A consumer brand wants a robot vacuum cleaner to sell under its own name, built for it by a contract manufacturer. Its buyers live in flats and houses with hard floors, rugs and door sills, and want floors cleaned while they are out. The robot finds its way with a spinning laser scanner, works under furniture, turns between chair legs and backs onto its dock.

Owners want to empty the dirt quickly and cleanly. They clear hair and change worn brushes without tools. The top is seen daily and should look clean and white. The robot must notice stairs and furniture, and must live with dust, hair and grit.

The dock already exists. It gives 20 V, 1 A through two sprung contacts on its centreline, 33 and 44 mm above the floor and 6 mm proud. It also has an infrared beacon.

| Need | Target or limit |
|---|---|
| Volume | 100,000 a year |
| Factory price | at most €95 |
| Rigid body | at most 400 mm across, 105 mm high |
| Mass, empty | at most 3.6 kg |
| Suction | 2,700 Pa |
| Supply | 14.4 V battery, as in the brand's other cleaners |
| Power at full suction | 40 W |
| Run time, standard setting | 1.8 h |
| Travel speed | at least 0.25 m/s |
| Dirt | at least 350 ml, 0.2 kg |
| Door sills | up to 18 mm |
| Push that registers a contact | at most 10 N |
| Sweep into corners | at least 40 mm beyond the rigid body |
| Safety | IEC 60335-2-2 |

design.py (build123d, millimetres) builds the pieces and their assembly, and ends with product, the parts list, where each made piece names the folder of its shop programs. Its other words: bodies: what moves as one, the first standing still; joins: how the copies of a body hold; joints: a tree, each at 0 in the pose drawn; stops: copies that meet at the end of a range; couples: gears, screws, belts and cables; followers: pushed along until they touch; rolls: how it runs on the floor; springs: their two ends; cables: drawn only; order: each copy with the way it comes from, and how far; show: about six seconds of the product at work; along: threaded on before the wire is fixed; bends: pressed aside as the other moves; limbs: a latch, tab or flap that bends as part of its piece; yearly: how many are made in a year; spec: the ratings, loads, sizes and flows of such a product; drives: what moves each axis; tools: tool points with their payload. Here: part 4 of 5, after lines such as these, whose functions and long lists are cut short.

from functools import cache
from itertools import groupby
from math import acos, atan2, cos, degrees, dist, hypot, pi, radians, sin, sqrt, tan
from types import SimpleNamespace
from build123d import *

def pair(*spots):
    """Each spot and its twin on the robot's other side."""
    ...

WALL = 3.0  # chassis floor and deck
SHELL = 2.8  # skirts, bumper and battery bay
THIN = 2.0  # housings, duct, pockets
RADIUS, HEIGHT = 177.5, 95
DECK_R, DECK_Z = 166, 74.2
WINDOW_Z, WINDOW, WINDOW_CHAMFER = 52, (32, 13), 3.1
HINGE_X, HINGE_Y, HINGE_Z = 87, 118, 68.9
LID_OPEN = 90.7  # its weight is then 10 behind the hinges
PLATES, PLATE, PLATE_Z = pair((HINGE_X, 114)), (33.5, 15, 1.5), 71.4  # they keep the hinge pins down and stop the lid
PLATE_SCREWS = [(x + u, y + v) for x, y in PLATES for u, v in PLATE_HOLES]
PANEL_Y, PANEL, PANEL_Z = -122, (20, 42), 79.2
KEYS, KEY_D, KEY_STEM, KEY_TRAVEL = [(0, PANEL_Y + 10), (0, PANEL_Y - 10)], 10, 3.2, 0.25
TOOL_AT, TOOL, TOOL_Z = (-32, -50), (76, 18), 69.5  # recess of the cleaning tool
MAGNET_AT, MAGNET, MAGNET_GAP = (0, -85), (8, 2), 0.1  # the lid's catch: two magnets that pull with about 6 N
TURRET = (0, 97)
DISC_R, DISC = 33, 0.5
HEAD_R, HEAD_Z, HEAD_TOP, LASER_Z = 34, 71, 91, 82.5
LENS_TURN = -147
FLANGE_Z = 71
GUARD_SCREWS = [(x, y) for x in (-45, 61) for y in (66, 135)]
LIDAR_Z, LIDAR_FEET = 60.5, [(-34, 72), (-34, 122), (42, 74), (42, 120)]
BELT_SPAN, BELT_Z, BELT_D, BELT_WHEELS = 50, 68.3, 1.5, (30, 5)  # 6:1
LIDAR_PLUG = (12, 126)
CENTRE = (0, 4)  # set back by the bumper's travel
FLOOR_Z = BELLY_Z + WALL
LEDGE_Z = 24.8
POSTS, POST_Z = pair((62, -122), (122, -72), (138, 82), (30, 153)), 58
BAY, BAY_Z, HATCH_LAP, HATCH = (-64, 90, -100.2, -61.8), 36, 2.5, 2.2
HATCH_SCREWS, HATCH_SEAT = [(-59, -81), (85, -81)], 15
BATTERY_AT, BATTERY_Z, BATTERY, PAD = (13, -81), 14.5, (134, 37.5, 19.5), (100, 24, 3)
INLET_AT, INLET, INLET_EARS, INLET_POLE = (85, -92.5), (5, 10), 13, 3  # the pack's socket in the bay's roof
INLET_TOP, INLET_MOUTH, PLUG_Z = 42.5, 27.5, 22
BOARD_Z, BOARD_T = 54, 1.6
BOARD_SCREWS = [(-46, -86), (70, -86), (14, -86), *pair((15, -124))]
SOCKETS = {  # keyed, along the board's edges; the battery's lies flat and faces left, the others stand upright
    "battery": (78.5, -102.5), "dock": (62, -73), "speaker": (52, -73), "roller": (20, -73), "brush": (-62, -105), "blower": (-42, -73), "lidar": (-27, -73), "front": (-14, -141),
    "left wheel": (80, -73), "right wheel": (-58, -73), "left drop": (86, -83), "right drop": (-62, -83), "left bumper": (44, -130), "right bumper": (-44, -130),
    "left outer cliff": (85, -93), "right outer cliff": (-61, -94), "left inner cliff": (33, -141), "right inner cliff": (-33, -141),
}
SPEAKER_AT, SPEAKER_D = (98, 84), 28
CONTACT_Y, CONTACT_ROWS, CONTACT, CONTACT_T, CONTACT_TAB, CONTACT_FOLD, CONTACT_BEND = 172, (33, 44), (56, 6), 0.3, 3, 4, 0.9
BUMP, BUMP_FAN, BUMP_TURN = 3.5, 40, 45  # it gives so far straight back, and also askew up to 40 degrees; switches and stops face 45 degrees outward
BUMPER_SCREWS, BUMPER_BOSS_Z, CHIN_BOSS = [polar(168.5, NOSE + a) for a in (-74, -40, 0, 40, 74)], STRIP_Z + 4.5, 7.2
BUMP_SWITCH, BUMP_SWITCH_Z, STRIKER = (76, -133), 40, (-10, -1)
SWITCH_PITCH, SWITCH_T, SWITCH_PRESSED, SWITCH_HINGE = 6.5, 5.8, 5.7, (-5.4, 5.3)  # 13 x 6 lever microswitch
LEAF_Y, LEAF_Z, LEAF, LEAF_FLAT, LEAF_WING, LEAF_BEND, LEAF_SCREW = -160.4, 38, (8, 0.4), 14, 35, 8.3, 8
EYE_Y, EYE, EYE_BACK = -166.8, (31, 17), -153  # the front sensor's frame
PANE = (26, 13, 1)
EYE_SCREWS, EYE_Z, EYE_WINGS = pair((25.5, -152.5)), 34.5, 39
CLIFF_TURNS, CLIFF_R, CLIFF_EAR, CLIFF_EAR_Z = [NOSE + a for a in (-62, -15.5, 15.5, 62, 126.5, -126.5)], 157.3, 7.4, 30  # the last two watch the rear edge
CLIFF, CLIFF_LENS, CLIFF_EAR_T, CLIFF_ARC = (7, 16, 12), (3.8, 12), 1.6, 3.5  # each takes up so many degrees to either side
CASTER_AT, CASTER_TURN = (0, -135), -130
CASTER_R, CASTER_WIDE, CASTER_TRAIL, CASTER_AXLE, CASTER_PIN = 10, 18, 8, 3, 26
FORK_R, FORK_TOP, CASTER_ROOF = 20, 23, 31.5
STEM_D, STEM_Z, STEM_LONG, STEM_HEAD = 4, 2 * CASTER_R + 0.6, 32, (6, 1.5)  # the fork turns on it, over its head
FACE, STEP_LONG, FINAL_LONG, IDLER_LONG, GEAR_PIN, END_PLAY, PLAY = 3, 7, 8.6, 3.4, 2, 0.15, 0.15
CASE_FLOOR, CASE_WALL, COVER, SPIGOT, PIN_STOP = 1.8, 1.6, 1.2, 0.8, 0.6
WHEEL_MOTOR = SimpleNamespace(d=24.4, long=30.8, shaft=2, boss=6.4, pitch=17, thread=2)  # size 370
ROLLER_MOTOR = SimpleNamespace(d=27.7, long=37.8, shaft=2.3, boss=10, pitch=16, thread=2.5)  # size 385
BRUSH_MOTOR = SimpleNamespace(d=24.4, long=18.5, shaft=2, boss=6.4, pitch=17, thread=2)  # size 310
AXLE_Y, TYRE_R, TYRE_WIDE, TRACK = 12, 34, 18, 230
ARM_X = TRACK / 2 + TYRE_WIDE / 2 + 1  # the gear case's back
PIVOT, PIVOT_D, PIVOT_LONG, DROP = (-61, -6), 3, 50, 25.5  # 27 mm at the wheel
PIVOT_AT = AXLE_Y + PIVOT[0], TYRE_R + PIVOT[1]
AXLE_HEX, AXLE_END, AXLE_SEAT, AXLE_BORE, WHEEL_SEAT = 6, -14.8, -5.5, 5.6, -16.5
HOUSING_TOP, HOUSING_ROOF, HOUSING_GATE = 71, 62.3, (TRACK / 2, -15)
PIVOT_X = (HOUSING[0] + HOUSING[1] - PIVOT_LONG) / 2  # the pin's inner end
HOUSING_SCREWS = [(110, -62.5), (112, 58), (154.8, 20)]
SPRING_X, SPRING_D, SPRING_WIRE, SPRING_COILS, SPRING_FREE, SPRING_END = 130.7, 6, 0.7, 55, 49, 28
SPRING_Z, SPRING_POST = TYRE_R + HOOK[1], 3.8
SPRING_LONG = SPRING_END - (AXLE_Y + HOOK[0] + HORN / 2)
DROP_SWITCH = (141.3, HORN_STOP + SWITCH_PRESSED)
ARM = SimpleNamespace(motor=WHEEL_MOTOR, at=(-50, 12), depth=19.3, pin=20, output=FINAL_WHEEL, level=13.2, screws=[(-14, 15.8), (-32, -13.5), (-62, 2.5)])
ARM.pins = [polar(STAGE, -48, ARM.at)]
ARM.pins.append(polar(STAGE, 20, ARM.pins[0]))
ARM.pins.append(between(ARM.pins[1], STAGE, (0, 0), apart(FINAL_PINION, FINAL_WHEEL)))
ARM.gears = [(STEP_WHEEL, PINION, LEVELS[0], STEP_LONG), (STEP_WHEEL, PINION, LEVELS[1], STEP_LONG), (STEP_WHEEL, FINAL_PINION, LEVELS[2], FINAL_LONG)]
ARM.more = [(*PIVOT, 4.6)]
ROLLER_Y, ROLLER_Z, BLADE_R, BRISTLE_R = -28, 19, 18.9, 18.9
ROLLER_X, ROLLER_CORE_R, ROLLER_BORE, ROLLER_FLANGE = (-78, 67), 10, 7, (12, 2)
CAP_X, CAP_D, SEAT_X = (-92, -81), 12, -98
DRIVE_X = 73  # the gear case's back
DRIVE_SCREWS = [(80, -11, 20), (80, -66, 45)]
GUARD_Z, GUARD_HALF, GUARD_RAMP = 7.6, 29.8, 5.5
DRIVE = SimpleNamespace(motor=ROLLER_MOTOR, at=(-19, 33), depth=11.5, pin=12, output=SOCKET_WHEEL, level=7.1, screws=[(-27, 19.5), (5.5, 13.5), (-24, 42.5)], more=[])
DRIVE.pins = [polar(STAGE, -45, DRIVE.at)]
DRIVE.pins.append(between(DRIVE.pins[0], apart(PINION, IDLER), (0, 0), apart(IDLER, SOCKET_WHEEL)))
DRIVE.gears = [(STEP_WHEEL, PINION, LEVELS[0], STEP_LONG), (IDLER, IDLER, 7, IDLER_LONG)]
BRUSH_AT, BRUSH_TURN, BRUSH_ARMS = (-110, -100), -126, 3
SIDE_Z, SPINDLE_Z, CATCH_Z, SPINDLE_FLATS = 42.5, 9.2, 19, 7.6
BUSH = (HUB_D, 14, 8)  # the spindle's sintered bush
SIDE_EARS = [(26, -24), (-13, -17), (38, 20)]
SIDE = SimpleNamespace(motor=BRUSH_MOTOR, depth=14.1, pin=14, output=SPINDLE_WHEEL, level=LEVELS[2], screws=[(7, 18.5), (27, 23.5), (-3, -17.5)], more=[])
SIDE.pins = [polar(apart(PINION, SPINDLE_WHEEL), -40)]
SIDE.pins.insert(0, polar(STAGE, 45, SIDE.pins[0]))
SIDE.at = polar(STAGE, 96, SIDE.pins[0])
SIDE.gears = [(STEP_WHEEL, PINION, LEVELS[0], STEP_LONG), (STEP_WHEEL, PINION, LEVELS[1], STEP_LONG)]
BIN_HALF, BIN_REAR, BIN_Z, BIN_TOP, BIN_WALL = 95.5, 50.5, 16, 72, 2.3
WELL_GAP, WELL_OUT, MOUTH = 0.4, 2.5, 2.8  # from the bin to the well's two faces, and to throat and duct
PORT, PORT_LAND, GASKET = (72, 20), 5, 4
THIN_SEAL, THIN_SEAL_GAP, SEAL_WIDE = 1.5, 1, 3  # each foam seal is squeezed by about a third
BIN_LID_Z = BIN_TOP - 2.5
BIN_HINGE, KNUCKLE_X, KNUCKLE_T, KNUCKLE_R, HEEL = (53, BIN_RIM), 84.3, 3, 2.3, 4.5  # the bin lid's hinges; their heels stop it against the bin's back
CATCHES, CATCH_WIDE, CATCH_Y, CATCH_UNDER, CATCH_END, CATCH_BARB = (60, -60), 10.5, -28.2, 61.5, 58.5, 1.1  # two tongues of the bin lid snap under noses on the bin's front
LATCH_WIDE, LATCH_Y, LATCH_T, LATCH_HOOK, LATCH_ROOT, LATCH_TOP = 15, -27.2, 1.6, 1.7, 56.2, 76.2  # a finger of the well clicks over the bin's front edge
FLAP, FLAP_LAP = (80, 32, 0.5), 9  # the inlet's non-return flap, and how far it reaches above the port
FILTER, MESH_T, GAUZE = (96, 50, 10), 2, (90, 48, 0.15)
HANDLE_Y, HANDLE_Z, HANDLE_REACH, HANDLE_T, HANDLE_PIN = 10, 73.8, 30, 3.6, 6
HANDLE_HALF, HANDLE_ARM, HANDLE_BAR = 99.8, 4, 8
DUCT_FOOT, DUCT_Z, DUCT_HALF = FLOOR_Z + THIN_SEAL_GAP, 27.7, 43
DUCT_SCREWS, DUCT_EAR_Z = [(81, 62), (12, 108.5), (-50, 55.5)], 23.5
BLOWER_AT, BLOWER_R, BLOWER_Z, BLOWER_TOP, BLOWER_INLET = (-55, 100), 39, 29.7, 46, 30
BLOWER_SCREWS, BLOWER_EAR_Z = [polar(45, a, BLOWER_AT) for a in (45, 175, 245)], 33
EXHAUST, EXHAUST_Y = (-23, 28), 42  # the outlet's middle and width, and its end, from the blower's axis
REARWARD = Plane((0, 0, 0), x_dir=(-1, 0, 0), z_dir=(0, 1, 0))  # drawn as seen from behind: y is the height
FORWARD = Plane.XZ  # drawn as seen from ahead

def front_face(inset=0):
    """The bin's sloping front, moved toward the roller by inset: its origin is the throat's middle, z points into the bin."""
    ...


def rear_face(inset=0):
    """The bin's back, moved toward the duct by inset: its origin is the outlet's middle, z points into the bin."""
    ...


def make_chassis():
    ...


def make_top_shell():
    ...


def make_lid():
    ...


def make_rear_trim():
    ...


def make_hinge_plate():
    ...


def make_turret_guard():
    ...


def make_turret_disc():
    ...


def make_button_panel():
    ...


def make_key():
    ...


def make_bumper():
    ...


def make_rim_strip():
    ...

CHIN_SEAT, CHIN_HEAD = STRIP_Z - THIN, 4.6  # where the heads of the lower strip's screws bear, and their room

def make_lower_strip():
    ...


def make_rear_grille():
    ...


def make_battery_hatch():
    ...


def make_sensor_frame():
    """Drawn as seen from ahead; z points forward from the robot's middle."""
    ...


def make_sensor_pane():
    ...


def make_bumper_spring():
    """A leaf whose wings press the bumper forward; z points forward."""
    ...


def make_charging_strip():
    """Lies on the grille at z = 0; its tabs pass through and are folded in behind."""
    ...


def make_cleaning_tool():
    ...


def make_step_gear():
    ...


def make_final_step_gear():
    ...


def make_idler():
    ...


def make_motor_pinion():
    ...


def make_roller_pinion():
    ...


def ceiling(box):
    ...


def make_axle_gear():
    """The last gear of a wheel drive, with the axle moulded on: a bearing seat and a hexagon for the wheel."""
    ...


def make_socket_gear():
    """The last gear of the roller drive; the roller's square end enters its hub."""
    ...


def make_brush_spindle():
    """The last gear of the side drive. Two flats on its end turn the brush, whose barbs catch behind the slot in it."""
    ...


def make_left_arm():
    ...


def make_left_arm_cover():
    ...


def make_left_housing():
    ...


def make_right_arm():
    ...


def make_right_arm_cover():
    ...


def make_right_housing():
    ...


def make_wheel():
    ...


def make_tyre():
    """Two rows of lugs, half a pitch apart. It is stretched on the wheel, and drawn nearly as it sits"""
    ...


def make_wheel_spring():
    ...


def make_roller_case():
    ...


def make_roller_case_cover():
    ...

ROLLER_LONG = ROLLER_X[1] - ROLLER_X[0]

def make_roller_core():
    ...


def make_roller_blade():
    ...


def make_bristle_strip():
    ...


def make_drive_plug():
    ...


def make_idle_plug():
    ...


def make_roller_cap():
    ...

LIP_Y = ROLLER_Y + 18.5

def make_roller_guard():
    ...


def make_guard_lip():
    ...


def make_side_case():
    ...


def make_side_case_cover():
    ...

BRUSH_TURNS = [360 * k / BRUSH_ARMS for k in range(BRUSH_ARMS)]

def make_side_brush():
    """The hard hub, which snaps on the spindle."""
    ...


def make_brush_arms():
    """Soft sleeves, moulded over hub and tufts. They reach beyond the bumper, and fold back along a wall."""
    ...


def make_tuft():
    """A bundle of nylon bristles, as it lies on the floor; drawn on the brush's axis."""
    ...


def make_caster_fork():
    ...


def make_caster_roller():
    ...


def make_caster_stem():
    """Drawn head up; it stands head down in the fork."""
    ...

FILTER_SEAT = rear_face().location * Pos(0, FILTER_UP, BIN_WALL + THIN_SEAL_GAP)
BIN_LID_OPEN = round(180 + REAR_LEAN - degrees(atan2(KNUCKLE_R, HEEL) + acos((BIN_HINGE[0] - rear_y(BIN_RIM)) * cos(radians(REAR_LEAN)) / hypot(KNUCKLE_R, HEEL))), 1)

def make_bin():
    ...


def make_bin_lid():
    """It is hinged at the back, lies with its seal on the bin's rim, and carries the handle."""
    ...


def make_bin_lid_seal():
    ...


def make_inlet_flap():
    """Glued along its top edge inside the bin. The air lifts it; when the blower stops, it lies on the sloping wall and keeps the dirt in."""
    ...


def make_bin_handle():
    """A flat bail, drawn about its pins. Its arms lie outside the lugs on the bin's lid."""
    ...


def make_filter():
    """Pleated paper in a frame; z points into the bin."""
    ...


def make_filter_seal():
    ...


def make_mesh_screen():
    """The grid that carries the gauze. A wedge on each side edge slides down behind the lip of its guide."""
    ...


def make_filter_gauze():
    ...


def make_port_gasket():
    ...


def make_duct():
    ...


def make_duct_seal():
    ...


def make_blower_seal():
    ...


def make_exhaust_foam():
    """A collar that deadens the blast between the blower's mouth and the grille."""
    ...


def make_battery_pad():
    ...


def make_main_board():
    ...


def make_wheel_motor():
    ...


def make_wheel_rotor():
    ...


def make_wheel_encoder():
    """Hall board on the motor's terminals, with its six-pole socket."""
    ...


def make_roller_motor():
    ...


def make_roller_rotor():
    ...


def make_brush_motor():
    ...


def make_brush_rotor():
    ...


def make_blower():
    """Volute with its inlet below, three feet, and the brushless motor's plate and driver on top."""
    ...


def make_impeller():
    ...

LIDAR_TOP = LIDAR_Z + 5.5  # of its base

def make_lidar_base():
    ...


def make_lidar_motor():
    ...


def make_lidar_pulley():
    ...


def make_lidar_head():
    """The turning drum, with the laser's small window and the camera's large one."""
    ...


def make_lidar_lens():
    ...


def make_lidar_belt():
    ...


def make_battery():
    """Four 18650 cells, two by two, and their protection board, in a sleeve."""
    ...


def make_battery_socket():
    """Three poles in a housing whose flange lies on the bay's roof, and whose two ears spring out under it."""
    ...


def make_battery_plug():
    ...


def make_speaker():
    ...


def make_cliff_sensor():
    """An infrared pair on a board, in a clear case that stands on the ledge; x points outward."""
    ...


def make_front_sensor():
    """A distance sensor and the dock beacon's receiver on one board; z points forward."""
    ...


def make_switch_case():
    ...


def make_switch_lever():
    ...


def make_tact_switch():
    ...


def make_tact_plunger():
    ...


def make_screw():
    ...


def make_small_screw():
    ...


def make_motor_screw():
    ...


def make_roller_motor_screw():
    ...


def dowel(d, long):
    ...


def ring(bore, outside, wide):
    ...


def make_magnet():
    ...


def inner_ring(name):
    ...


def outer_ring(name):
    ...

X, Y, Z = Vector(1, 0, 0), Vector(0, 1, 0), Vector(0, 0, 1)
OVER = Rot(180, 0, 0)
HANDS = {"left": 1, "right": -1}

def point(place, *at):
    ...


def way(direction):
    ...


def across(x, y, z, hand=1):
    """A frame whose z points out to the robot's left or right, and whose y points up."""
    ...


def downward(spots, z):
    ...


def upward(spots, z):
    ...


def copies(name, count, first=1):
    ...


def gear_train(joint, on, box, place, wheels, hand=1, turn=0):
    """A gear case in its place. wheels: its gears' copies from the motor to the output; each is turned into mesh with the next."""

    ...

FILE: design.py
LEFT = gear_train("left wheel", "left arm", ARM, across(ARM_X, AXLE_Y, TYRE_R), ["Motor pinion-1", "Step gear-1", "Step gear-2", "Final step gear-1", "Axle gear-1"])
RIGHT = gear_train("right wheel", "right arm", ARM, across(-ARM_X, AXLE_Y, TYRE_R, -1), ["Motor pinion-2", "Step gear-3", "Step gear-4", "Final step gear-2", "Axle gear-2"], hand=-1)
ROLLER = gear_train("roller", "chassis", DRIVE, across(DRIVE_X, ROLLER_Y, ROLLER_Z), ["Roller pinion-1", "Step gear-5", "Idler-1", "Socket gear-1"])
BRUSH = gear_train("side brush", "chassis", SIDE, Pos(*BRUSH_AT, SIDE_Z) * OVER, ["Motor pinion-3", "Step gear-6", "Step gear-7", "Brush spindle-1"], turn=-BRUSH_TURN)
ARMS, TRAINS = (LEFT, RIGHT), (LEFT, RIGHT, ROLLER, BRUSH)

AHEAD = FORWARD.location
CORE = across(ROLLER_X[0], ROLLER_Y, ROLLER_Z)
IDLE_END = across(CAP_X[1], ROLLER_Y, ROLLER_Z, -1)
BRUSH_HUB = Pos(*BRUSH_AT) * Rot(0, 0, BRUSH_TURN)
FORK = Pos(*CASTER_AT) * Rot(0, 0, CASTER_TURN)
CASTER_HUB = FORK * AHEAD * Pos(CASTER_TRAIL, CASTER_R)
FLAP_AT = front_face().location * Pos(0, (PORT[1] - FLAP[1]) / 2 + FLAP_LAP, BIN_WALL)
LIDAR = Pos(*TURRET)
HEAD = LIDAR * Rot(0, 0, LENS_TURN)
CLIFFS = [Pos(*CENTRE, LEDGE_Z) * Rot(0, 0, turn) * Pos(CLIFF_R, 0) for turn in CLIFF_TURNS]
SWITCHES = {  # their levers face forward, those of the bumper also outward
    f"{side} {name}": Pos(hand * x, y, z) * Rot(0, 0, hand * turn) * (Rot(0, 0, 180) if hand > 0 else Pos(0, 0, SWITCH_T) * OVER)
    for name, (x, y), z, turn in (("bumper", BUMP_SWITCH, BUMP_SWITCH_Z, BUMP_TURN), ("drop", DROP_SWITCH, HOUSING_ROOF, 0))
    for side, hand in HANDS.items()
}


if __name__ == "__main__":
    screw, small_screw, step_gear, pinion = make_screw(), make_small_screw(), make_step_gear(), make_motor_pinion()
    assembly = Compound(children=[
        Location() * make_chassis(),  # Chassis-1
        Location() * make_top_shell(),  # Top shell-1
        *[place * screw for place in upward(POSTS, POST_Z - SHELL)],  # Shell screw
        Location() * make_lid(),  # Lid-1
        *[Pos(*MAGNET_AT, z) * make_magnet() for z in (DECK_Z + MAGNET_GAP, DECK_Z - MAGNET[1])],  # Lid magnet
        *[place * make_hinge_plate() for place in downward(PLATES, PLATE_Z)],  # Hinge plate
        *[place * small_screw for place in downward(PLATE_SCREWS, PLATE_Z + PLATE[2])],  # Hinge screw
        Location() * make_rear_trim(),  # Rear trim-1
        Location() * make_rear_grille(),  # Rear grille-1
        *[REARWARD.location * Pos(0, z, CONTACT_Y) * make_charging_strip() for z in CONTACT_ROWS],  # Charging strip
        Pos(*TOOL_AT, TOOL_Z) * make_cleaning_tool(),  # Cleaning tool-1
        Pos(0, PANEL_Y) * make_button_panel(),  # Button panel-1
        *[Pos(*at) * make_key() for at in KEYS],  # Key
        # Bumper and sensors
        Location() * make_bumper(),  # Bumper-1
        Location() * make_rim_strip(),  # Rim strip-1
        Location() * make_lower_strip(),  # Lower strip-1
        *[place * small_screw for place in upward(BUMPER_SCREWS, CHIN_SEAT)],  # Bumper screw
        AHEAD * make_sensor_frame(),  # Sensor frame-1
        *[place * screw for place in downward(EYE_SCREWS, EYE_Z + WALL)],  # Frame screw
        AHEAD * Pos(0, WINDOW_Z, -EYE_Y - PANE[2]) * make_sensor_pane(),  # Sensor pane-1
        AHEAD * Pos(0, WINDOW_Z, -LEAF_Y - THIN) * make_front_sensor(),  # Front sensor-1
        AHEAD * Pos(0, LEAF_Z, -LEAF_Y) * make_bumper_spring(),  # Bumper spring-1
        *[AHEAD * place * small_screw for place in downward(pair((LEAF_SCREW, LEAF_Z)), LEAF[1] - LEAF_Y)],  # Spring screw
        *[place * make_switch_case() for place in SWITCHES.values()],  # Microswitch
        *[place * make_switch_lever() for place in SWITCHES.values()],  # Switch lever
        *[place * make_cliff_sensor() for place in CLIFFS],  # Cliff sensor
        *[place * Pos(-CLIFF_EAR, 0, CLIFF_EAR_Z - LEDGE_Z + CLIFF_EAR_T) * small_screw for place in CLIFFS],  # Cliff screw
        # Lidar
        LIDAR * make_turret_guard(),  # Turret guard-1
        LIDAR * Pos(0, 0, HEIGHT - DISC) * make_turret_disc(),  # Turret disc-1
        *[place * small_screw for place in downward(GUARD_SCREWS, FLANGE_Z + THIN)],  # Turret screw
        LIDAR * make_lidar_base(),  # Lidar base-1
        LIDAR * Pos(0, 0, LIDAR_TOP + 1) * inner_ring("6805"),  # Lidar bearing inner-1
        LIDAR * Pos(0, 0, LIDAR_TOP + 1) * outer_ring("6805"),  # Lidar bearing outer-1
        HEAD * make_lidar_head(),  # Lidar head-1
        HEAD * across(HEAD_R - 3, 0, LASER_Z) * make_lidar_lens(),  # Lidar lens-1
        LIDAR * Pos(BELT_SPAN, 0, LIDAR_Z) * make_lidar_motor(),  # Lidar motor-1
        LIDAR * Pos(BELT_SPAN, 0) * make_lidar_pulley(),  # Lidar pulley-1
        LIDAR * Pos(0, 0, BELT_Z) * make_lidar_belt(),  # Lidar belt-1
        *[place * small_screw for place in downward(LIDAR_FEET, LIDAR_Z + THIN)],  # Lidar screw
        # Wheel modules
        Location() * make_left_housing(),  # Left housing-1
        Location() * make_right_housing(),  # Right housing-1
        *[place * screw for place in downward(pair(*HOUSING_SCREWS), LEDGE_Z + WALL)],  # Housing screw
        LEFT.place * make_left_arm(),  # Left arm-1
        RIGHT.place * make_right_arm(),  # Right arm-1
        LEFT.place * make_left_arm_cover(),  # Left arm cover-1
        RIGHT.place * make_right_arm_cover(),  # Right arm cover-1
        *[across(hand * PIVOT_X, *PIVOT_AT, hand) * dowel(PIVOT_D, PIVOT_LONG) for hand in HANDS.values()],  # Pivot pin
        *[Location((hand * SPRING_X, SPRING_END, SPRING_Z), (90, 0, 0)) * make_wheel_spring() for hand in HANDS.values()],  # Wheel spring
        *[arm.motor * make_wheel_motor() for arm in ARMS],  # Wheel motor
        *[arm.motor * make_wheel_rotor() for arm in ARMS],  # Wheel rotor
        *[arm.motor * make_wheel_encoder() for arm in ARMS],  # Wheel encoder
        *[place * dowel(GEAR_PIN, ARM.pin) for arm in ARMS for place in arm.pins],  # Arm gear pin
        *[arm.gears[3] * make_final_step_gear() for arm in ARMS],  # Final step gear
        *[arm.gears[4] * make_axle_gear() for arm in ARMS],  # Axle gear
        *[arm.place * Pos(0, 0, AXLE_SEAT - 5) * inner_ring("688") for arm in ARMS],  # Axle bearing inner
        *[arm.place * Pos(0, 0, AXLE_SEAT - 5) * outer_ring("688") for arm in ARMS],  # Axle bearing outer
        *[arm.place * make_wheel() for arm in ARMS],  # Wheel
        *[arm.place * make_tyre() for arm in ARMS],  # Tyre
        *[arm.place * Pos(0, 0, WHEEL_SEAT) * OVER * screw for arm in ARMS],  # Wheel screw
        # What the gear cases share
        *[train.gears[0] * pinion for train in (LEFT, RIGHT, BRUSH)],  # Motor pinion
        *[place * step_gear for place in (*LEFT.gears[1:3], *RIGHT.gears[1:3], ROLLER.gears[1], *BRUSH.gears[1:3])],  # Step gear
        *[place * make_motor_screw() for train in (LEFT, RIGHT, BRUSH) for place in train.motor_screws],  # Motor screw
        *[place * small_screw for train in TRAINS for place in train.screws],  # Cover screw
        # Main roller
        ROLLER.place * make_roller_case(),  # Roller case-1
        ROLLER.place * make_roller_case_cover(),  # Roller case cover-1
        *[Pos(x, y, z + WALL) * screw for x, y, z in DRIVE_SCREWS],  # Roller case screw
        ROLLER.motor * make_roller_motor(),  # Roller motor-1
        ROLLER.motor * make_roller_rotor(),  # Roller rotor-1
        *[place * make_roller_motor_screw() for place in ROLLER.motor_screws],  # Roller motor screw
        *[place * dowel(GEAR_PIN, DRIVE.pin) for place in ROLLER.pins],  # Roller gear pin
        ROLLER.gears[0] * make_roller_pinion(),  # Roller pinion-1
        ROLLER.gears[2] * make_idler(),  # Idler-1
        ROLLER.gears[3] * make_socket_gear(),  # Socket gear-1
        ROLLER.place * Pos(0, 0, CASE_FLOOR) * inner_ring("6800"),  # Socket bearing inner-1
        ROLLER.place * Pos(0, 0, CASE_FLOOR) * outer_ring("6800"),  # Socket bearing outer-1
        CORE * make_roller_core(),  # Roller core-1
        *[CORE * Rot(0, 0, turn) * make_roller_blade() for turn in (0, 120, 240)],  # Roller blade
        *[CORE * Rot(0, 0, turn) * make_bristle_strip() for turn in (60, 180, 300)],  # Bristle strip
        CORE * Pos(0, 0, ROLLER_LONG) * make_drive_plug(),  # Drive plug-1
        CORE * OVER * make_idle_plug(),  # Idle plug-1
        IDLE_END * Pos(0, 0, 0.3) * inner_ring("684"),  # Roller bearing inner-1
        IDLE_END * Pos(0, 0, 0.3) * outer_ring("684"),  # Roller bearing outer-1
        IDLE_END * make_roller_cap(),  # Roller cap-1
        Location() * make_roller_guard(),  # Roller guard-1
        across(ROLLER_X[0], LIP_Y, GUARD_Z) * make_guard_lip(),  # Guard lip-1
        # Side brush
        BRUSH.place * make_side_case(),  # Side case-1
        BRUSH.place * make_side_case_cover(),  # Side case cover-1
        *[BRUSH.place * place * screw for place in upward(SIDE_EARS, SIDE.depth - WALL)],  # Side case screw
        BRUSH.motor * make_brush_motor(),  # Brush motor-1
        BRUSH.motor * make_brush_rotor(),  # Brush rotor-1
        *[place * dowel(GEAR_PIN, SIDE.pin) for place in BRUSH.pins],  # Brush gear pin
        BRUSH.gears[3] * make_brush_spindle(),  # Brush spindle-1
        BRUSH.place * Pos(0, 0, ceiling(SIDE)) * ring(*BUSH),  # Spindle bush-1
        BRUSH_HUB * make_side_brush(),  # Side brush-1
        BRUSH_HUB * make_brush_arms(),  # Brush arms-1
        *[BRUSH_HUB * Rot(0, 0, turn) * make_tuft() for turn in BRUSH_TURNS],  # Tuft
        # Caster
        FORK * make_caster_fork(),  # Caster fork-1
        Pos(*CASTER_AT, STEM_Z) * OVER * make_caster_stem(),  # Caster stem-1
        CASTER_HUB * make_caster_roller(),  # Caster roller-1
        CASTER_HUB * Pos(0, 0, -CASTER_PIN / 2) * dowel(CASTER_AXLE, CASTER_PIN),  # Caster axle-1
        # Air path
        Location() * make_bin(),  # Bin-1
        Location() * make_bin_lid(),  # Bin lid-1
        Pos(0, 0, BIN_LID_Z - THIN_SEAL) * make_bin_lid_seal(),  # Bin lid seal-1
        *[across(hand * (KNUCKLE_X - KNUCKLE_T / 2 + 0.1), *BIN_HINGE, hand) * dowel(GEAR_PIN, HANDLE_PIN) for hand in HANDS.values()],  # Bin hinge pin
        FLAP_AT * make_inlet_flap(),  # Inlet flap-1
        Pos(0, HANDLE_Y, HANDLE_Z) * make_bin_handle(),  # Bin handle-1
        *[across(hand * (HANDLE_HALF - 0.3 - HANDLE_PIN), HANDLE_Y, HANDLE_Z, hand) * dowel(GEAR_PIN, HANDLE_PIN) for hand in HANDS.values()],  # Handle pin
        FILTER_SEAT * make_filter(),  # Filter-1
        FILTER_SEAT * Pos(0, 0, -THIN_SEAL) * make_filter_seal(),  # Filter seal-1
        FILTER_SEAT * Pos(0, 0, FILTER[2]) * make_mesh_screen(),  # Mesh screen-1
        FILTER_SEAT * Pos(0, 0, FILTER[2] + MESH_T) * make_filter_gauze(),  # Filter gauze-1
        *[face.location * make_port_gasket() for face in (front_face(MOUTH), rear_face(MOUTH))],  # Port gasket
        Pos(0, 0, FLOOR_Z) * make_duct_seal(),  # Duct seal-1
        Location() * make_duct(),  # Duct-1
        *[place * screw for place in downward(DUCT_SCREWS, DUCT_EAR_Z)],  # Duct screw
        Pos(*BLOWER_AT, DUCT_Z) * make_blower_seal(),  # Blower seal-1
        Pos(*BLOWER_AT) * make_blower(),  # Blower-1
        Pos(*BLOWER_AT) * make_impeller(),  # Impeller-1
        *[place * screw for place in downward(BLOWER_SCREWS, BLOWER_EAR_Z + WALL)],  # Blower screw
        Pos(*BLOWER_AT) * REARWARD.location * Pos(-EXHAUST[0], (BLOWER_Z + BLOWER_TOP) / 2, EXHAUST_Y) * make_exhaust_foam(),  # Exhaust foam-1
        # Electrics
        Pos(0, 0, BOARD_Z) * make_main_board(),  # Main board-1
        *[place * screw for place in downward(BOARD_SCREWS, BOARD_Z + BOARD_T)],  # Board screw
        *[place * make_tact_switch() for place in downward(KEYS, BOARD_Z + BOARD_T)],  # Tact switch
        *[place * make_tact_plunger() for place in downward(KEYS, BOARD_Z + BOARD_T)],  # Tact plunger
        Pos(*SPEAKER_AT, FLOOR_Z) * make_speaker(),  # Speaker-1
        Pos(*INLET_AT) * make_battery_socket(),  # Battery socket-1
        Pos(*INLET_AT) * make_battery_plug(),  # Battery plug-1
        Pos(*BATTERY_AT, BATTERY_Z) * make_battery(),  # Battery-1
        Pos(*BATTERY_AT, BAY_Z - PAD[2]) * make_battery_pad(),  # Battery pad-1
        Location() * make_battery_hatch(),  # Battery hatch-1
        *[place * screw for place in upward(HATCH_SCREWS, HATCH_SEAT)],  # Hatch screw
    ])


# ---------------------------------------------------------------- the product
WHITE, CREAM, GREY, BLACK, NATURAL = "#f1f2f4 plastic", "#efede4 plastic", "#8c9096 plastic", "#1b1c1e plastic", "#ece9dd plastic"
ACETAL = "acetal (POM)"
LIDAR_UNIT = "triangulation lidar unit with DC motor and belt, 360 degrees, 8 m, 5 V 2 W"
BLOWER_UNIT = "centrifugal blower 80 mm with brushless motor and driver, 14.4 V 30 W, 2700 Pa"
WHEEL_UNIT = "brushed DC motor 370 with knurled shaft and Hall encoder, 12 V 5 W, 6000 rpm"
ROLLER_UNIT = "brushed DC motor 385 with knurled shaft, 12 V 10 W, 9500 rpm"
BRUSH_UNIT = "brushed DC motor 310 with knurled shaft, 12 V 2 W, 7000 rpm"
SWITCH_UNIT = "subminiature microswitch with lever, 13 x 6, 3 A"
TACT_UNIT = "tactile switch 6 x 6 x 5, 1.6 N"
BIN_LIFT, LATCH_OPEN, CATCH_OPEN, FLAP_OPEN = 70, 6.5, 8.5, 70
SERVICE_LOOP = [(-8, LIDAR_PLUG[1], 50), (4, 86, 36), (70, 86, 36), (70, 130, 36), (LIDAR_PLUG[0] - 2, LIDAR_PLUG[1], 36)]  # 200 of slack, so that the lidar is plugged in above the deck
FLAP_ROOT = FLAP[1] / 2 - FLAP_LAP + 1


def made(material, finish, *names, **more):
    return {name: {"folder": name.lower().replace(" ", "_"), "material": material, "finish": finish, **more} for name in names}


def standard(bought, *names):
    return {name: {"bought": bought} for name in names}


def unit(bought, finish, material, grams, **more):
    return {"bought": bought, "finish": finish, "material": material, "grams": grams, **more}


def tapped(motor, pitch):
    return [{"male": False, "d": motor.thread, "pitch": pitch, "from": [x, y, 0], "to": [x, y, -3]} for x, y in pair((motor.pitch / 2, 0))]


def rings(name, k=1):
    return [f"{name} inner-{k}", f"{name} outer-{k}"]


def hinge(name, on, place, axis=None, **more):
    return {"name": name, "type": "hinge", "on": on, "moves": name, "at": point(place, 0, 0, 0), "axis": way(axis or Plane(place).z_dir), **more}


def slide(name, at, axis, travel, **more):
    return {"name": name, "type": "slide", "on": "chassis", "moves": name, "at": list(at), "axis": way(axis), "range": [0, travel], **more}


def limb(name, of, low, high, root, axis, angle):
    return {"name": name, "of": of, "box": [list(low), list(high)], "at": list(root), "axis": way(axis), "range": [0, angle]}


def put(what, source=None, travel=30, **more):
    step = {"put": [what] if isinstance(what, str) else list(what), **more}
    return step if source is None else {**step, "from": way(source), "travel": travel}


def aside(group, *steps):
    return {"group": group, "steps": list(steps)}


def gear_steps(train, motor, motor_screws, pins, cover, *bearing):
    """Motor, pins and gears go into an open case; then its cover is screwed on."""
    k = TRAINS.index(train)
    return [
        put(motor, -train.axis, 20), put(motor_screws, train.axis), put(train.wheels[0], train.axis), put(pins, train.axis), *bearing,
        *[put(gear, train.axis, 40) for gear in train.wheels[1:]],
        put(cover, train.axis), put(copies("Cover screw", 3, 3 * k + 1), train.axis),
    ]


def module_steps(side, arm, k):
    out, name = arm.axis, side.capitalize()
    motor = [f"Wheel motor-{k}", f"Wheel rotor-{k}", f"Wheel encoder-{k}"]
    return [
        aside(f"{side} wheel", put(f"Wheel-{k}"), put(f"Tyre-{k}", out)),
        aside(
            f"{side} arm", put(f"{name} arm-1"), put(rings("Axle bearing", k), -out),
            *gear_steps(arm, motor, copies("Motor screw", 2, 2 * k - 1), copies("Arm gear pin", 3, 3 * k - 2), f"{name} arm cover-1"),
            put(f"@{side} wheel", -out, 40), put(f"Wheel screw-{k}", -out),
        ),
        aside(
            f"{side} module", put(f"{name} housing-1"), put(f"@{side} arm", (0, 0.31, -0.95), 70), put(f"Pivot pin-{k}", out, 55),
            put([f"Microswitch-{k + 2}", f"Switch lever-{k + 2}"], Z), put(f"Wheel spring-{k}", Z),
        ),
    ]


def lead(d, colour, corners, ends_on="chassis"):
    """A cable along straight runs, with bends of more than three diameters' radius."""
    corners, through = [Vector(corner) for corner in corners], []
    runs = [(b - a).normalized() for a, b in zip(corners, corners[1:])]
    for corner, before, after in zip(corners[1:], runs, runs[1:]):
        reach = 3.3 * d * tan(radians(before.get_angle(after)) / 2)
        through += [(corner - before * reach, before), (corner + after * reach, after)]
    through = [["chassis", [round(value, 2) for value in at], way(run)] for at, run in [(corners[0], runs[0]), *through, (corners[-1], runs[-1])]]
    through[-1][0] = ends_on
    return {"d": d, "finish": f"{colour} plastic", "through": through}

def twin(d, colours, corners, ends_on="chassis", tails=((), ())):
    """Two cores side by side. tails: the last corners of each, where they part."""
    leads = []
    for side, colour, tail in zip((1, -1), colours, tails):
        shift, points = Vector(1, 1, 1) * side * 0.42 * d, [Vector(corner) for corner in corners]
        moved = [at + shift for at in points]
        for end, near in ((0, 1), (-1, -2))[:1 if tail else 2]:
            run = (points[near] - points[end]).normalized()
            moved[end] -= run * run.dot(shift)
        leads.append(lead(d, colour, [*moved, *tail], ends_on))
    return leads


def plugged(socket, z, pin=0):
    """A cable rises from its socket on the main board to this height."""
    x, y = SOCKETS[socket]
    return [(x + pin, y, BOARD_Z + BOARD_T), (x + pin, y, z)]


def inlet(pole, z):
    """A point over or under one of the two outer poles of the battery's socket."""
    return INLET_AT[0], INLET_AT[1] + pole * INLET_POLE, z


def pack_lead(colour, pole, along, end):
    """It lies along the bay's lower corner to the pack's far end, so that the pack comes out before its plug is pulled."""
    near, far = BATTERY_AT[0] + BATTERY[0] / 2, BATTERY_AT[0] - BATTERY[0] / 2
    return lead(1.6, colour, [inlet(pole, PLUG_Z), inlet(pole, along[1]), (near - 1, *along), (far - 6.5, *along), (far - 6.5, *end), (far, *end)])


def battery_lead(colour, pole):
    """It leaves the board's flat socket sideways, and turns down round the board's edge."""
    (x, y), top = SOCKETS["battery"], BOARD_Z + BOARD_T
    y += pole * 3.96
    return lead(1.6, colour, [(x, y, top), (x, y, top + 5.5), (105, y, top + 5.5), (105, y + 4, 48.5), inlet(pole, 48.5), inlet(pole, INLET_TOP)])


def round_the_wheel(hand, z):
    """The harness passes outside a wheel housing."""
    return [(hand * 116, -87, z), (hand * 156, -60, z), (hand * 156, 56, z)]


def terminal(train, motor, side, out=0):
    return point(train.motor, 0, side * motor.d * 0.33, -motor.long - 2 - out)


def side_leads(side, hand, arm):
    """Each side has a wheel drive, a drop switch, a bumper switch and three cliff sensors; the rear one shares the outer one's socket."""
    encoder = [point(arm.motor, r, 0, -WHEEL_MOTOR.long - 2.9) for r in (17, 10)]
    drop, bumper = [[[point(SWITCHES[f"{side} {name}"], x, y, SWITCH_T / 2) for y in (-10.5, -5)] for x in (0, -5.08)] for name in ("drop", "bumper")]
    outer, inner, rear = [point(CLIFFS[k], 0.5, 0, CLIFF[2]) for k in ((3, 2, 4) if hand > 0 else (0, 1, 5))]
    drop = [[(hand * 153.5, y + 1.5 * k, z), (x, y + 1.5 * k, z), end] for k, ((x, y, z), end) in enumerate(drop[::-1])][::-1]
    bumper = [[(*behind[:2], 66), behind, end] for behind, end in bumper]
    return [
        *twin(1.2, ("red", "grey"), [*plugged(f"{side} wheel", 66), (hand * 98, -66, 66), (hand * 98, -60, 42), *encoder], f"{side} arm"),
        *twin(1, ("blue", "black"), [*plugged(f"{side} drop", 69.5), (hand * 104, -85, 69.5), (hand * 116, -87, 55), (hand * 153.5, -60, 55), (hand * 153.5, -32, 55)], tails=drop),
        *twin(1, ("yellow", "black"), [*plugged(f"{side} bumper", 66), (hand * 62, -132, 66)], tails=bumper),
        *twin(1, ("white", "black"), [*plugged(f"{side} outer cliff", 67), (hand * 126, -93, 67), (*outer[:2], 62), outer]),
        *twin(1, ("white", "black"), [*plugged(f"{side} inner cliff", 66), (*inner[:2], 66), inner]),
        *twin(1, ("white", "black"), [*plugged(f"{side} outer cliff", 64.5, 3 * hand), (hand * 104, -91, 64.5), *round_the_wheel(hand, 52.5), (hand * 122, 74, 52.5), (*rear[:2], 52.5), rear]),
    ]


product = {
    "name": "Genio lidar robot vacuum cleaner",
    "yearly": 100000,
    "pieces": {
        **made("PC-ABS V0", WHITE, "Chassis", "Top shell", "Battery hatch"),
        **made("PC-ABS", WHITE, "Turret guard", "Bumper"),
        **made("ABS", WHITE, "Lid", "Rear trim", "Rear grille", "Button panel", "Key", "Lower strip"),
        **made("ABS", "#4c4e52 plastic", "Sensor frame"),
        **made("ABS", GREY, "Left housing", "Right housing", "Left arm", "Right arm", "Wheel", "Roller guard", "Roller core", "Drive plug", "Idle plug", "Roller cap", "Bin handle", "Mesh screen", "Cleaning tool"),
        **made("ABS", BLACK, "Duct", "Side case cover"),
        **made("PA6-GF30", BLACK, "Roller case"),  # the roller motor's face reaches about 100 C
        **made("PA6", GREY, "Left arm cover", "Right arm cover"),
        **made("PC", "clear", "Bin", "Bin lid"),
        **made("PC", "#0b0c10 plastic", "Sensor pane"),
        **made("PC", "#6d7078 plastic", "Turret disc"),
        **made(ACETAL, NATURAL, "Motor pinion", "Roller pinion", "Step gear", "Final step gear", "Idler", "Axle gear", "Socket gear", "Brush spindle"),
        **made(ACETAL, WHITE, "Caster fork"),
        **made("PA6", BLACK, "Caster roller", "Roller case cover", "Side case"),
        **made("PA6", WHITE, "Side brush"),
        **made("TPE", WHITE, "Brush arms"),  # about 65 Shore A, a grade that bonds to PA6
        **made("rubber EPDM", CREAM, "Rim strip"),
        **made("rubber EPDM", "black rubber", "Tyre", "Inlet flap"),
        **made("rubber EPDM", GREY, "Roller blade", "Guard lip"),
        **made("foam", "black rubber", "Port gasket", "Bin lid seal", "Filter seal", "Duct seal", "Blower seal", "Exhaust foam", "Battery pad"),
        **made("stainless spring steel 301", "stainless steel", "Bumper spring", flexible=True),
        **made("galvanised steel DX51D", "zinc steel", "Hinge plate"),
        **made("phosphor bronze", "nickel", "Charging strip", set=True),
        **made("spring steel", "zinc steel", "Wheel spring"),
        **made("cold-heading steel C10C", "zinc steel", "Caster stem"),
        **made("FR4", "green plastic", "Main board"),
        **standard("TAPPING 2.9x9.5", "Shell screw", "Frame screw", "Housing screw", "Wheel screw", "Roller case screw", "Side case screw", "Duct screw", "Blower screw", "Board screw", "Hatch screw"),
        **standard("TAPPING 2.2x6.5", "Bumper screw", "Spring screw", "Cliff screw", "Turret screw", "Lidar screw", "Cover screw", "Hinge screw"),
        **standard("ISO7045 M2x4", "Motor screw"),  # the motors' screws have a locking patch
        **standard("ISO7045 M2.5x4", "Roller motor screw"),
        **standard(f"ISO2338 {PIVOT_D}x{PIVOT_LONG}", "Pivot pin"),
        **{name: {"bought": f"ISO2338 {GEAR_PIN}x{long}"} for name, long in (("Arm gear pin", ARM.pin), ("Roller gear pin", DRIVE.pin), ("Brush gear pin", SIDE.pin))},
        **standard("BEARING 688", "Axle bearing inner", "Axle bearing outer"),
        **standard("BEARING 6800", "Socket bearing inner", "Socket bearing outer"),
        **standard("BEARING 684", "Roller bearing inner", "Roller bearing outer"),
        "Caster axle": unit(f"steel axle {CASTER_AXLE} x {CASTER_PIN}, knurled at one end", "zinc steel", "steel", 1.4),
        **dict.fromkeys(("Handle pin", "Bin hinge pin"), unit(f"half-length grooved pin {GEAR_PIN} x {HANDLE_PIN}, DIN 1472", "zinc steel", "steel", 0.15)),
        "Lid magnet": unit(f"neodymium disc magnet {MAGNET[0]} x {MAGNET[1]}, N35", "nickel", "NdFeB", 0.75),
        "Spindle bush": unit("sintered bronze bush 10 x 14 x 8", "bronze", "sintered bronze", 4),
        "Wheel motor": unit(WHEEL_UNIT, "zinc steel", "steel", 54, threads=tapped(WHEEL_MOTOR, 0.4)),
        "Wheel rotor": unit(WHEEL_UNIT, "steel", "steel", 2),
        "Wheel encoder": unit(WHEEL_UNIT, "green plastic", "FR4", 2),
        "Roller motor": unit(ROLLER_UNIT, "zinc steel", "steel", 73.5, threads=tapped(ROLLER_MOTOR, 0.45)),
        "Roller rotor": unit(ROLLER_UNIT, "steel", "steel", 1.5),
        "Brush motor": unit(BRUSH_UNIT, "zinc steel", "steel", 28.4, threads=tapped(BRUSH_MOTOR, 0.4)),
        "Brush rotor": unit(BRUSH_UNIT, "steel", "steel", 0.6),
        "Blower": unit(BLOWER_UNIT, BLACK, "ABS and steel", 120),
        "Impeller": unit(BLOWER_UNIT, BLACK, "PC and steel", 45),
        "Lidar base": unit(LIDAR_UNIT, BLACK, "ABS", 55),
        "Lidar head": unit(LIDAR_UNIT, "#6f8096 plastic", "ABS", 78),
        "Lidar lens": unit(LIDAR_UNIT, "#050506 plastic", "PC", 0.3),
        "Lidar bearing inner": unit(LIDAR_UNIT, "steel", "steel", 8),
        "Lidar bearing outer": unit(LIDAR_UNIT, "steel", "steel", 14),
        "Lidar motor": unit(LIDAR_UNIT, "zinc steel", "steel", 20),
        "Lidar pulley": unit(LIDAR_UNIT, NATURAL, ACETAL, 1),
        "Lidar belt": unit(LIDAR_UNIT, "black rubber", "rubber", 0.5),
        "Front sensor": unit("infrared distance sensor with dock beacon receiver, 5 V 0.2 W, output 0 to 3 V", BLACK, "FR4", 3),
        "Cliff sensor": unit("infrared cliff sensor, 5 V 0.1 W, output 0 to 3 V", BLACK, "PC", 3),
        "Microswitch": unit(SWITCH_UNIT, BLACK, "PBT", 0.9),
        "Switch lever": unit(SWITCH_UNIT, "stainless steel", "stainless steel", 0.1),
        "Tact switch": unit(TACT_UNIT, BLACK, "PA6", 0.2),
        "Tact plunger": unit(TACT_UNIT, BLACK, "PA6", 0.05),
        "Speaker": unit("loudspeaker 28 mm, 8 ohm 1 W", "zinc steel", "steel", 5),
        "Battery": unit("lithium-ion pack 4 x 18650, 14.4 V 3200 mAh, with protection board and thermistor", "#2f5fa8 plastic", "PVC", 210),
        "Battery socket": unit("panel socket with snap ears, 3 poles at 3 mm, 5 A", BLACK, "PA6", 1),
        "Battery plug": unit("keyed plug with latch, 3 poles at 3 mm, 5 A", BLACK, "PA6", 0.7),
        "Filter": unit("pleated HEPA filter 96 x 50 x 10", WHITE, "paper", 9),
        "Filter gauze": unit(f"woven polyester filter gauze, 0.3 mm mesh, cut to {GAUZE[0]} x {GAUZE[1]}", WHITE, "polyester", 0.3),
        "Bristle strip": unit("nylon strip brush with T foot, 145 long", BLACK, "nylon", 2),
        "Tuft": unit("bundle of nylon bristles 0.15 x 55", WHITE, "nylon", 0.5, flexible=True),
    },
    "bodies": {
        "chassis": ["Chassis-1"],
        "bumper": ["Bumper-1", "Rim strip-1", "Lower strip-1", *copies("Bumper screw", 5)],
        "lid": ["Lid-1", "Lid magnet-1"],
        "bin": ["Bin-1", "Inlet flap-1", "Filter-1", "Filter seal-1", "Mesh screen-1", "Filter gauze-1"],
        "bin lid": ["Bin lid-1", "Bin lid seal-1", *copies("Bin hinge pin", 2)],
        "bin handle": ["Bin handle-1", *copies("Handle pin", 2)],
        "home key": ["Key-1", "Tact plunger-1"],  # each key only rests on its switch's plunger
        "start key": ["Key-2", "Tact plunger-2"],
        **{f"{name} switch": [f"Switch lever-{k}"] for k, name in enumerate(SWITCHES, 1)},
        **{
            f"{side} arm": [
                f"{side.capitalize()} arm-1", f"{side.capitalize()} arm cover-1", f"Wheel motor-{k}", f"Wheel encoder-{k}", f"Axle bearing outer-{k}",
                *copies("Arm gear pin", 3, 3 * k - 2), *copies("Cover screw", 3, 3 * k - 2), *copies("Motor screw", 2, 2 * k - 1),
            ]
            for k, side in enumerate(HANDS, 1)
        },
        **{shaft: [gear] for train in TRAINS for shaft, gear in zip(train.shafts[1:-1], train.wheels[1:-1])},
        **{train.shafts[0]: [rotor, train.wheels[0]] for train, rotor in zip(TRAINS, ("Wheel rotor-1", "Wheel rotor-2", "Roller rotor-1", "Brush rotor-1"))},
        **{arm.joint: [f"{name}-{k}" for name in ("Axle gear", "Axle bearing inner", "Wheel", "Tyre", "Wheel screw")] for k, arm in enumerate(ARMS, 1)},
        "roller": ["Socket gear-1", "Socket bearing inner-1", "Drive plug-1", "Roller core-1", *copies("Roller blade", 3), *copies("Bristle strip", 3), "Idle plug-1", "Roller bearing inner-1"],
        "side brush": ["Brush spindle-1", "Side brush-1", "Brush arms-1", *copies("Tuft", BRUSH_ARMS)],
        "lidar": ["Lidar head-1", "Lidar lens-1", "Lidar bearing outer-1"],
        "lidar rotor": ["Lidar pulley-1"],
        "blower": ["Impeller-1"],
        "caster": ["Caster fork-1", "Caster axle-1"],
        "caster roller": ["Caster roller-1"],
    },
    "joins": [
        ["Rim strip-1", "Bumper-1", "glue"],
        ["Rear trim-1", "Top shell-1", "snap"],
        ["Button panel-1", "Top shell-1", "weld"],
        ["Cleaning tool-1", "Top shell-1", "rests"],
        ["Turret disc-1", "Turret guard-1", "glue"],
        ["Sensor pane-1", "Sensor frame-1", "glue"],
        ["Front sensor-1", "Sensor frame-1", "glue"],
        ["Speaker-1", "Chassis-1", "glue"],
        ["Lid magnet-1", "Lid-1", "glue"],
        ["Lid magnet-2", "Top shell-1", "glue"],
        ["Inlet flap-1", "Bin-1", "glue"],
        ["Filter gauze-1", "Mesh screen-1", "glue"],
        ["Battery pad-1", "Chassis-1", "glue"],
        ["Port gasket-1", "Chassis-1", "glue"],
        ["Port gasket-2", "Duct-1", "glue"],
        ["Bin lid seal-1", "Bin lid-1", "glue"],
        ["Filter seal-1", "Filter-1", "glue"],
        ["Duct seal-1", "Chassis-1", "glue"],
        ["Blower seal-1", "Duct-1", "glue"],
        ["Exhaust foam-1", "Blower-1", "glue"],
        ["Guard lip-1", "Roller guard-1", "glue"],
        ["Roller guard-1", "Chassis-1", "snap"],
        ["Side brush-1", "Brush spindle-1", "snap"],
        ["Battery socket-1", "Chassis-1", "snap"],
        ["Battery plug-1", "Battery socket-1", "press"],  # its contacts grip and its latch holds it
        ["Caster stem-1", "Chassis-1", "snap"],
        ["Caster axle-1", "Caster fork-1", "press"],
        ["Spindle bush-1", "Side case cover-1", "press"],
        ["Socket bearing outer-1", "Roller case-1", "press"],
        ["Socket bearing inner-1", "Socket gear-1", "press"],
        ["Roller bearing outer-1", "Roller cap-1", "press"],
        ["Roller bearing inner-1", "Idle plug-1", "press"],
        ["Drive plug-1", "Roller core-1", "weld"],
        ["Idle plug-1", "Roller core-1", "weld"],
        *[[strip, "Rear grille-1", "stake"] for strip in copies("Charging strip", 2)],
        *[[switch, "Main board-1", "solder"] for switch in copies("Tact switch", 2)],
        *[[insert, "Brush arms-1", "overmould"] for insert in ("Side brush-1", *copies("Tuft", BRUSH_ARMS))],
        *[[pin, "Bin handle-1", "press"] for pin in copies("Handle pin", 2)],
        *[[pin, "Bin lid-1", "press"] for pin in copies("Bin hinge pin", 2)],
        *[[pin, "Roller case-1", "press"] for pin in copies("Roller gear pin", 2)],
        *[[pin, "Side case-1", "press"] for pin in copies("Brush gear pin", 2)],
        *[[switch, "Chassis-1", "press"] for switch in copies("Microswitch", 2)],
        *[[train.wheels[0], rotor, "press"] for train, rotor in zip(TRAINS, ("Wheel rotor-1", "Wheel rotor-2", "Roller rotor-1", "Brush rotor-1"))],
        *[
            [piece, seat, "press"]
            for k, side in enumerate(("Left", "Right"), 1)
            for piece, seat in (
                (f"Pivot pin-{k}", f"{side} housing-1"), (f"Microswitch-{k + 2}", f"{side} housing-1"),
                (f"Tyre-{k}", f"Wheel-{k}"),  # stretched on over the splines
                (f"Axle bearing outer-{k}", f"{side} arm-1"), (f"Axle bearing inner-{k}", f"Axle gear-{k}"),
                *[(pin, f"{side} arm-1") for pin in copies("Arm gear pin", 3, 3 * k - 2)],
            )
        ],
    ],
    "joints": [
        *[hinge(arm.on, "chassis", Pos(hand * ARM_X, *PIVOT_AT), -X, range=[0, DROP], lifted=True) for hand, arm in zip(HANDS.values(), ARMS)],
        *[hinge(shaft, train.on, place, X if train in ARMS else train.axis) for train in TRAINS for shaft, place in zip(train.shafts, train.gears)],
        hinge("lidar", "chassis", LIDAR * Pos(0, 0, HEAD_Z)),
        hinge("lidar rotor", "chassis", LIDAR * Pos(BELT_SPAN, 0, BELT_Z)),
        hinge("blower", "chassis", Pos(*BLOWER_AT, BLOWER_TOP), -Z),  # clockwise from above, toward the volute's outlet
        hinge("caster", "chassis", Pos(*CASTER_AT, CASTER_ROOF)),
        hinge("caster roller", "caster", CASTER_HUB),
        slide("bumper", (0, -RADIUS, LEAF_Z), Y, BUMP),
        hinge("lid", "chassis", Pos(0, HINGE_Y, HINGE_Z), -X, range=[0, LID_OPEN], holds_by=copies("Lid magnet", 2)),
        slide("bin", (0, HANDLE_Y, BIN_TOP), Z, BIN_LIFT, comes_out=True, holds_by="hand", after={"lid": LID_OPEN, "bin latch": LATCH_OPEN}),  # seated, it is latched; a hand carries it only once the latch is pushed back
        hinge("bin lid", "bin", Pos(0, *BIN_HINGE), -X, range=[0, BIN_LID_OPEN], holds_by=["Bin lid-1", "Bin-1"], after={"lid": LID_OPEN, "bin latch": LATCH_OPEN, "bin": BIN_LIFT, "left catch": CATCH_OPEN, "right catch": CATCH_OPEN}),
        hinge("bin handle", "bin lid", Pos(0, HANDLE_Y, HANDLE_Z), -X, range=[0, 180], after={"lid": LID_OPEN}),
        *[slide(name, (*at, PANEL_Z), -Z, KEY_TRAVEL, holds_by=[f"Tact switch-{k}", f"Tact plunger-{k}"]) for k, (name, at) in enumerate(zip(("home key", "start key"), KEYS), 1)],
        *[hinge(f"{name} switch", "chassis", place * Pos(*SWITCH_HINGE, SWITCH_T / 2) * OVER, range=[0, 11.5]) for name, place in SWITCHES.items()],
    ],
    "limbs": [
        limb("bin latch", "Top shell-1", (-LATCH_WIDE / 2 - 0.5, LATCH_Y - 2.5, LATCH_ROOT + 0.2), (LATCH_WIDE / 2 + 0.5, LATCH_Y + 2.5, LATCH_TOP + 0.5), (0, LATCH_Y - 1, LATCH_ROOT + 0.2), X, LATCH_OPEN),
        *[
            limb(f"{side} catch", "Bin lid-1", (x - CATCH_WIDE / 2 - 0.5, CATCH_Y - 2, CATCH_END - 0.5), (x + CATCH_WIDE / 2 + 0.5, CATCH_Y + 1.3, BIN_LID_Z - 0.1), (x, CATCH_Y - 0.8, BIN_LID_Z - 0.1), -X, CATCH_OPEN)
            for side, x in zip(HANDS, CATCHES)
        ],
        limb("flap", "Inlet flap-1", (-FLAP[0], -FLAP[1], -1), (FLAP[0], FLAP_ROOT, 1), point(FLAP_AT, 0, FLAP_ROOT, FLAP[2] / 2), X, FLAP_OPEN),
    ],
    "stops": [
        *[{"joint": f"{side} arm", "at": at, "between": [f"{side.capitalize()} arm-1", f"{side.capitalize()} housing-1"]} for side in HANDS for at in (0, DROP)],
        {"joint": "bumper", "at": 0, "between": ["Lower strip-1", "Chassis-1"]},
        {"joint": "bumper", "at": BUMP, "between": ["Bumper-1", "Chassis-1"]},
        {"joint": "bin", "at": 0, "between": ["Bin-1", "Top shell-1"]},
        {"joint": "bin lid", "at": BIN_LID_OPEN, "between": ["Bin lid-1", "Bin-1"]},
        *[{"joint": "bin handle", "at": at, "between": ["Bin handle-1", "Bin lid-1"]} for at in (0, 180)],
        {"joint": "lid", "at": 0, "between": ["Lid-1", "Top shell-1"]},
        {"joint": "lid", "at": LID_OPEN, "between": ["Lid-1", "Hinge plate-1"]},
    ],
    "couples": [
        *[
            {"follows": train.shafts[k], "drive": train.shafts[k + 1], "ratio": ratio, "between": train.wheels[k:k + 2]}
            for train in TRAINS for k, ratio in reversed(list(enumerate(train.ratios)))
        ],
        {"follows": "lidar rotor", "drive": "lidar", "between": ["Lidar pulley-1", "Lidar head-1"], "belt": "Lidar belt-1"},
    ],
    "followers": [
        {"joint": f"{name} switch", "between": [f"Switch lever-{k}", presser], "toward": -1}
        for k, (name, presser) in enumerate(zip(SWITCHES, ("Bumper-1", "Bumper-1", "Left arm-1", "Right arm-1")), 1)
    ],
    "bends": [["Bumper spring-1", "Bumper-1"]],
    "springs": [
        {"copy": f"Wheel spring-{k}", "from": ["chassis", [hand * SPRING_X, SPRING_END, SPRING_Z]], "to": [f"{side} arm", [hand * SPRING_X, SPRING_END - SPRING_LONG, SPRING_Z]]}
        for k, (side, hand) in enumerate(HANDS.items(), 1)
    ],
    "rolls": {"along": [0, -1, 0], "wheels": [["left wheel", "Tyre-1"], ["right wheel", "Tyre-2"]]},
    "drives": [
        *[{"joint": arm.joint, "by": [f"Wheel motor-{k}", f"Wheel rotor-{k}"], "rated": 0.15, "peak": 0.55, "speed": 510, "brake": False} for k, arm in enumerate(ARMS, 1)],  # 61.7:1
        {"joint": "roller", "by": ["Roller motor-1", "Roller rotor-1"], "rated": 0.05, "peak": 0.14, "speed": 6600, "brake": False},  # 7.5:1
        {"joint": "side brush", "by": ["Brush motor-1", "Brush rotor-1"], "rated": 0.03, "peak": 0.15, "speed": 1100, "brake": False},  # 33:1
        {"joint": "lidar", "by": ["Lidar motor-1", "Lidar pulley-1"], "rated": 0.003, "peak": 0.01, "speed": 1800, "brake": False},
        {"joint": "blower", "by": ["Blower-1", "Impeller-1"], "rated": 0.01, "peak": 0.02, "speed": 102000, "brake": False},
    ],
    "tools": [{"on": "Bin-1", "at": [0, HANDLE_Y, 40], "payload_kg": 0.2}],
    # Rails, all on the main board:
    #   pack 14.4 V (16.8 full), 5 A peak, from the pack's plug in the bay through a 5 A fuse; a third core brings its thermistor
    #   main switch: a P-MOSFET between the fuse and every load. The start key turns it on, and pulses from the controller keep it on;
    #     it drops out when the key is held, the pack is low or the firmware hangs, and the pack then gives under 0.1 mA
    #   dock 20 V 1 A, from the two charging strips, to a stand-alone charger (16.8 V, 0.8 A) that wakes a flat pack and reads its thermistor
    #   5 V 2 A from a step-down converter, fed through diodes by the main switch or the dock: lidar, front and cliff sensors, amplifier, and two regulators
    #   3.3 V 0.6 A from one for the mapping computer with Wi-Fi; 3.3 V 0.2 A from the other for motor controller, gyroscope, encoders and switches
    # Loads, each on the socket of its name; the controller pulses the 12 V motors down to their voltage:
    #   left and right wheel: H-bridge, limited to 0.86 A; six cores, two for the motor and four for the Hall encoder
    #   roller: H-bridge, limited to 2.2 A; brush: low-side MOSFET and a 0.2 A resettable fuse, 0.6 A at stall; both currents are read for jams
    #   blower: 14.4 V 2 A to its own driver, with PWM and speed lines; lidar: 5 V, serial line, motor on a low-side MOSFET
    #   six cliff sensors and the front sensor: analogue inputs; bumper and drop switches: inputs with pull-ups
    #   speaker: bridge amplifier. There is no brake; either key, a drop switch or a cliff sensor stops all drives through the controller
    # It finds the dock by the front sensor, turns round, and backs on to it by the lidar, which sees all round
    "cables": [
        pack_lead("red", -1, (-98.8, 16), (-88, 29)),
        pack_lead("black", 1, (-96.5, 14.4), (-87.5, 20.5)),
        battery_lead("red", -1),
        battery_lead("black", 1),
        *[cable for (side, hand), arm in zip(HANDS.items(), ARMS) for cable in side_leads(side, hand, arm)],
        *[lead(1.3, colour, [*plugged("roller", 69.8, side), terminal(ROLLER, ROLLER_MOTOR, side, 13 + side), terminal(ROLLER, ROLLER_MOTOR, side)]) for side, colour in ((1, "red"), (-1, "black"))],
        *[lead(1.2, colour, [*plugged("brush", 68, side), terminal(BRUSH, BRUSH_MOTOR, side, 5.5), terminal(BRUSH, BRUSH_MOTOR, side)]) for side, colour in ((1, "red"), (-1, "black"))],
        *twin(1, ("white", "black"), [*plugged("front", 64), (0, -155.6, 63.5), (0, -155.6, WINDOW_Z + 2)]),
        *twin(1.3, ("red", "black"), [*plugged("blower", 69.7), (-88, -78, 69.7), *round_the_wheel(-1, 49.5), (-105, 74, 49.5), (-92, BLOWER_AT[1], 49.5), (BLOWER_AT[0] - 19.5, BLOWER_AT[1], 49.5)]),
        *twin(1.2, ("white", "black"), [*plugged("lidar", 65), (-40, -80, 65), (-86, -81, 65), *round_the_wheel(-1, 46), (-112, 72, 46), (-102, LIDAR_PLUG[1], 50), *SERVICE_LOOP, (LIDAR_PLUG[0] - 2, LIDAR_PLUG[1], LIDAR_Z - 4)]),
        *twin(1, ("red", "black"), [(42, 101, LIDAR_Z - 12.3), (42, 101, 43), (LIDAR_PLUG[0] + 4, LIDAR_PLUG[1], 43), (LIDAR_PLUG[0] + 4, LIDAR_PLUG[1], LIDAR_Z - 4)]),
        *twin(1, ("red", "black"), [*plugged("speaker", 69.5), (60, -79, 69.5), (96, -79, 69.5), *round_the_wheel(1, 44), (120, 68, 36), (SPEAKER_AT[0], SPEAKER_AT[1] - 9, 30), (SPEAKER_AT[0], SPEAKER_AT[1] - 9, FLOOR_Z + 3.8)]),
        *[
            lead(1.3, colour, [*plugged("dock", 68 + side, side), (70, -77, 68 + side), (96, -77, 68 + side), *round_the_wheel(1, 49 + side), (122, 70, 49 + side), (96, 122, z), (46, 163, z), (26, 163, z), (26, CONTACT_Y - SHELL - CONTACT_T, z)])
            for side, colour, z in zip((-1, 1), ("black", "red"), CONTACT_ROWS)
        ],
    ],
    "order": [
        *module_steps("left", LEFT, 1),
        *module_steps("right", RIGHT, 2),
        aside("roller drive", put("Roller case-1"), *gear_steps(ROLLER, ["Roller motor-1", "Roller rotor-1"], copies("Roller motor screw", 2), copies("Roller gear pin", 2), "Roller case cover-1", put(rings("Socket bearing"), X))),
        aside("side cover", put("Side case cover-1"), put("Spindle bush-1", Z)),
        aside("side drive", put("Side case-1"), *gear_steps(BRUSH, ["Brush motor-1", "Brush rotor-1"], copies("Motor screw", 2, 5), copies("Brush gear pin", 2), "@side cover")),
        aside("caster", put("Caster fork-1"), put("Caster stem-1", -Z, 55), put("Caster roller-1", -Z), put("Caster axle-1", Plane(CASTER_HUB).z_dir, 35)),
        aside("blower", put(["Blower-1", "Impeller-1"]), put("Exhaust foam-1", Y)),
        aside("eye", put("Sensor frame-1"), put("Sensor pane-1", -Y), put("Front sensor-1", Y), put("Bumper spring-1", -Y), put(copies("Spring screw", 2), -Y)),
        aside("board", put("Main board-1"), *[put([f"Tact switch-{k}", f"Tact plunger-{k}"], Z) for k in (1, 2)]),
        aside("grille", put("Rear grille-1"), put(copies("Charging strip", 2), Y)),
        aside("shell", put("Top shell-1"), put(copies("Key", 2), Z), put("Button panel-1", Z), put("Lid magnet-2", Z)),
        aside("lid", put("Lid-1"), put("Lid magnet-1", -Z)),
        aside("turret", put("Turret guard-1"), put("Turret disc-1", Z)),
        aside("bumper", put("Bumper-1"), put("Rim strip-1", -Y, 180)),
        aside(
            "roller", put("Roller core-1"), put("Drive plug-1", X), put(copies("Roller blade", 3), -X, 150), put(copies("Bristle strip", 3), -X, 150),
            put("Idle plug-1", -X), put(rings("Roller bearing"), -X), put("Roller cap-1", -X),
        ),
        aside("guard", put("Roller guard-1"), put("Guard lip-1", -Z)),
        aside("brush", put(["Side brush-1", *copies("Tuft", BRUSH_ARMS)]), put("Brush arms-1", Z)),
        aside("filter", put("Filter-1"), put("Filter seal-1", -rear_face().z_dir), put("Mesh screen-1", rear_face().z_dir), put("Filter gauze-1", rear_face().z_dir)),
        aside("bin lid", put("Bin lid-1"), put("Bin lid seal-1", -Z), put("Bin handle-1", Z), put("Handle pin-1", X), put("Handle pin-2", -X)),
        aside(
            "bin", put("Bin-1"), put("Inlet flap-1", path=[way(front_face().z_dir), [0, 0, 45]]), put("@filter", rear_face().y_dir, 60), put("@bin lid", Z),
            put("Bin hinge pin-1", X), put("Bin hinge pin-2", -X),
        ),
        put("Chassis-1"),
        put("@caster", -Z, 45), put("Battery socket-1", Z),
        put(copies("Cliff sensor", 6), Z, 45), put(copies("Cliff screw", 6), Z),
        put("@roller drive", Z, 60), put(copies("Roller case screw", 2), Z),
        put("@side drive", Z, 50), put(copies("Side case screw", 3), Z),
        put("@left module", Z, 70), put("@right module", Z, 70), put(copies("Housing screw", 6), Z),
        put("Duct seal-1", Z), put("Duct-1", Z, 50), put(copies("Duct screw", 3), Z),
        put("Blower seal-1", Z), put("@blower", Z), put(copies("Blower screw", 3), Z),
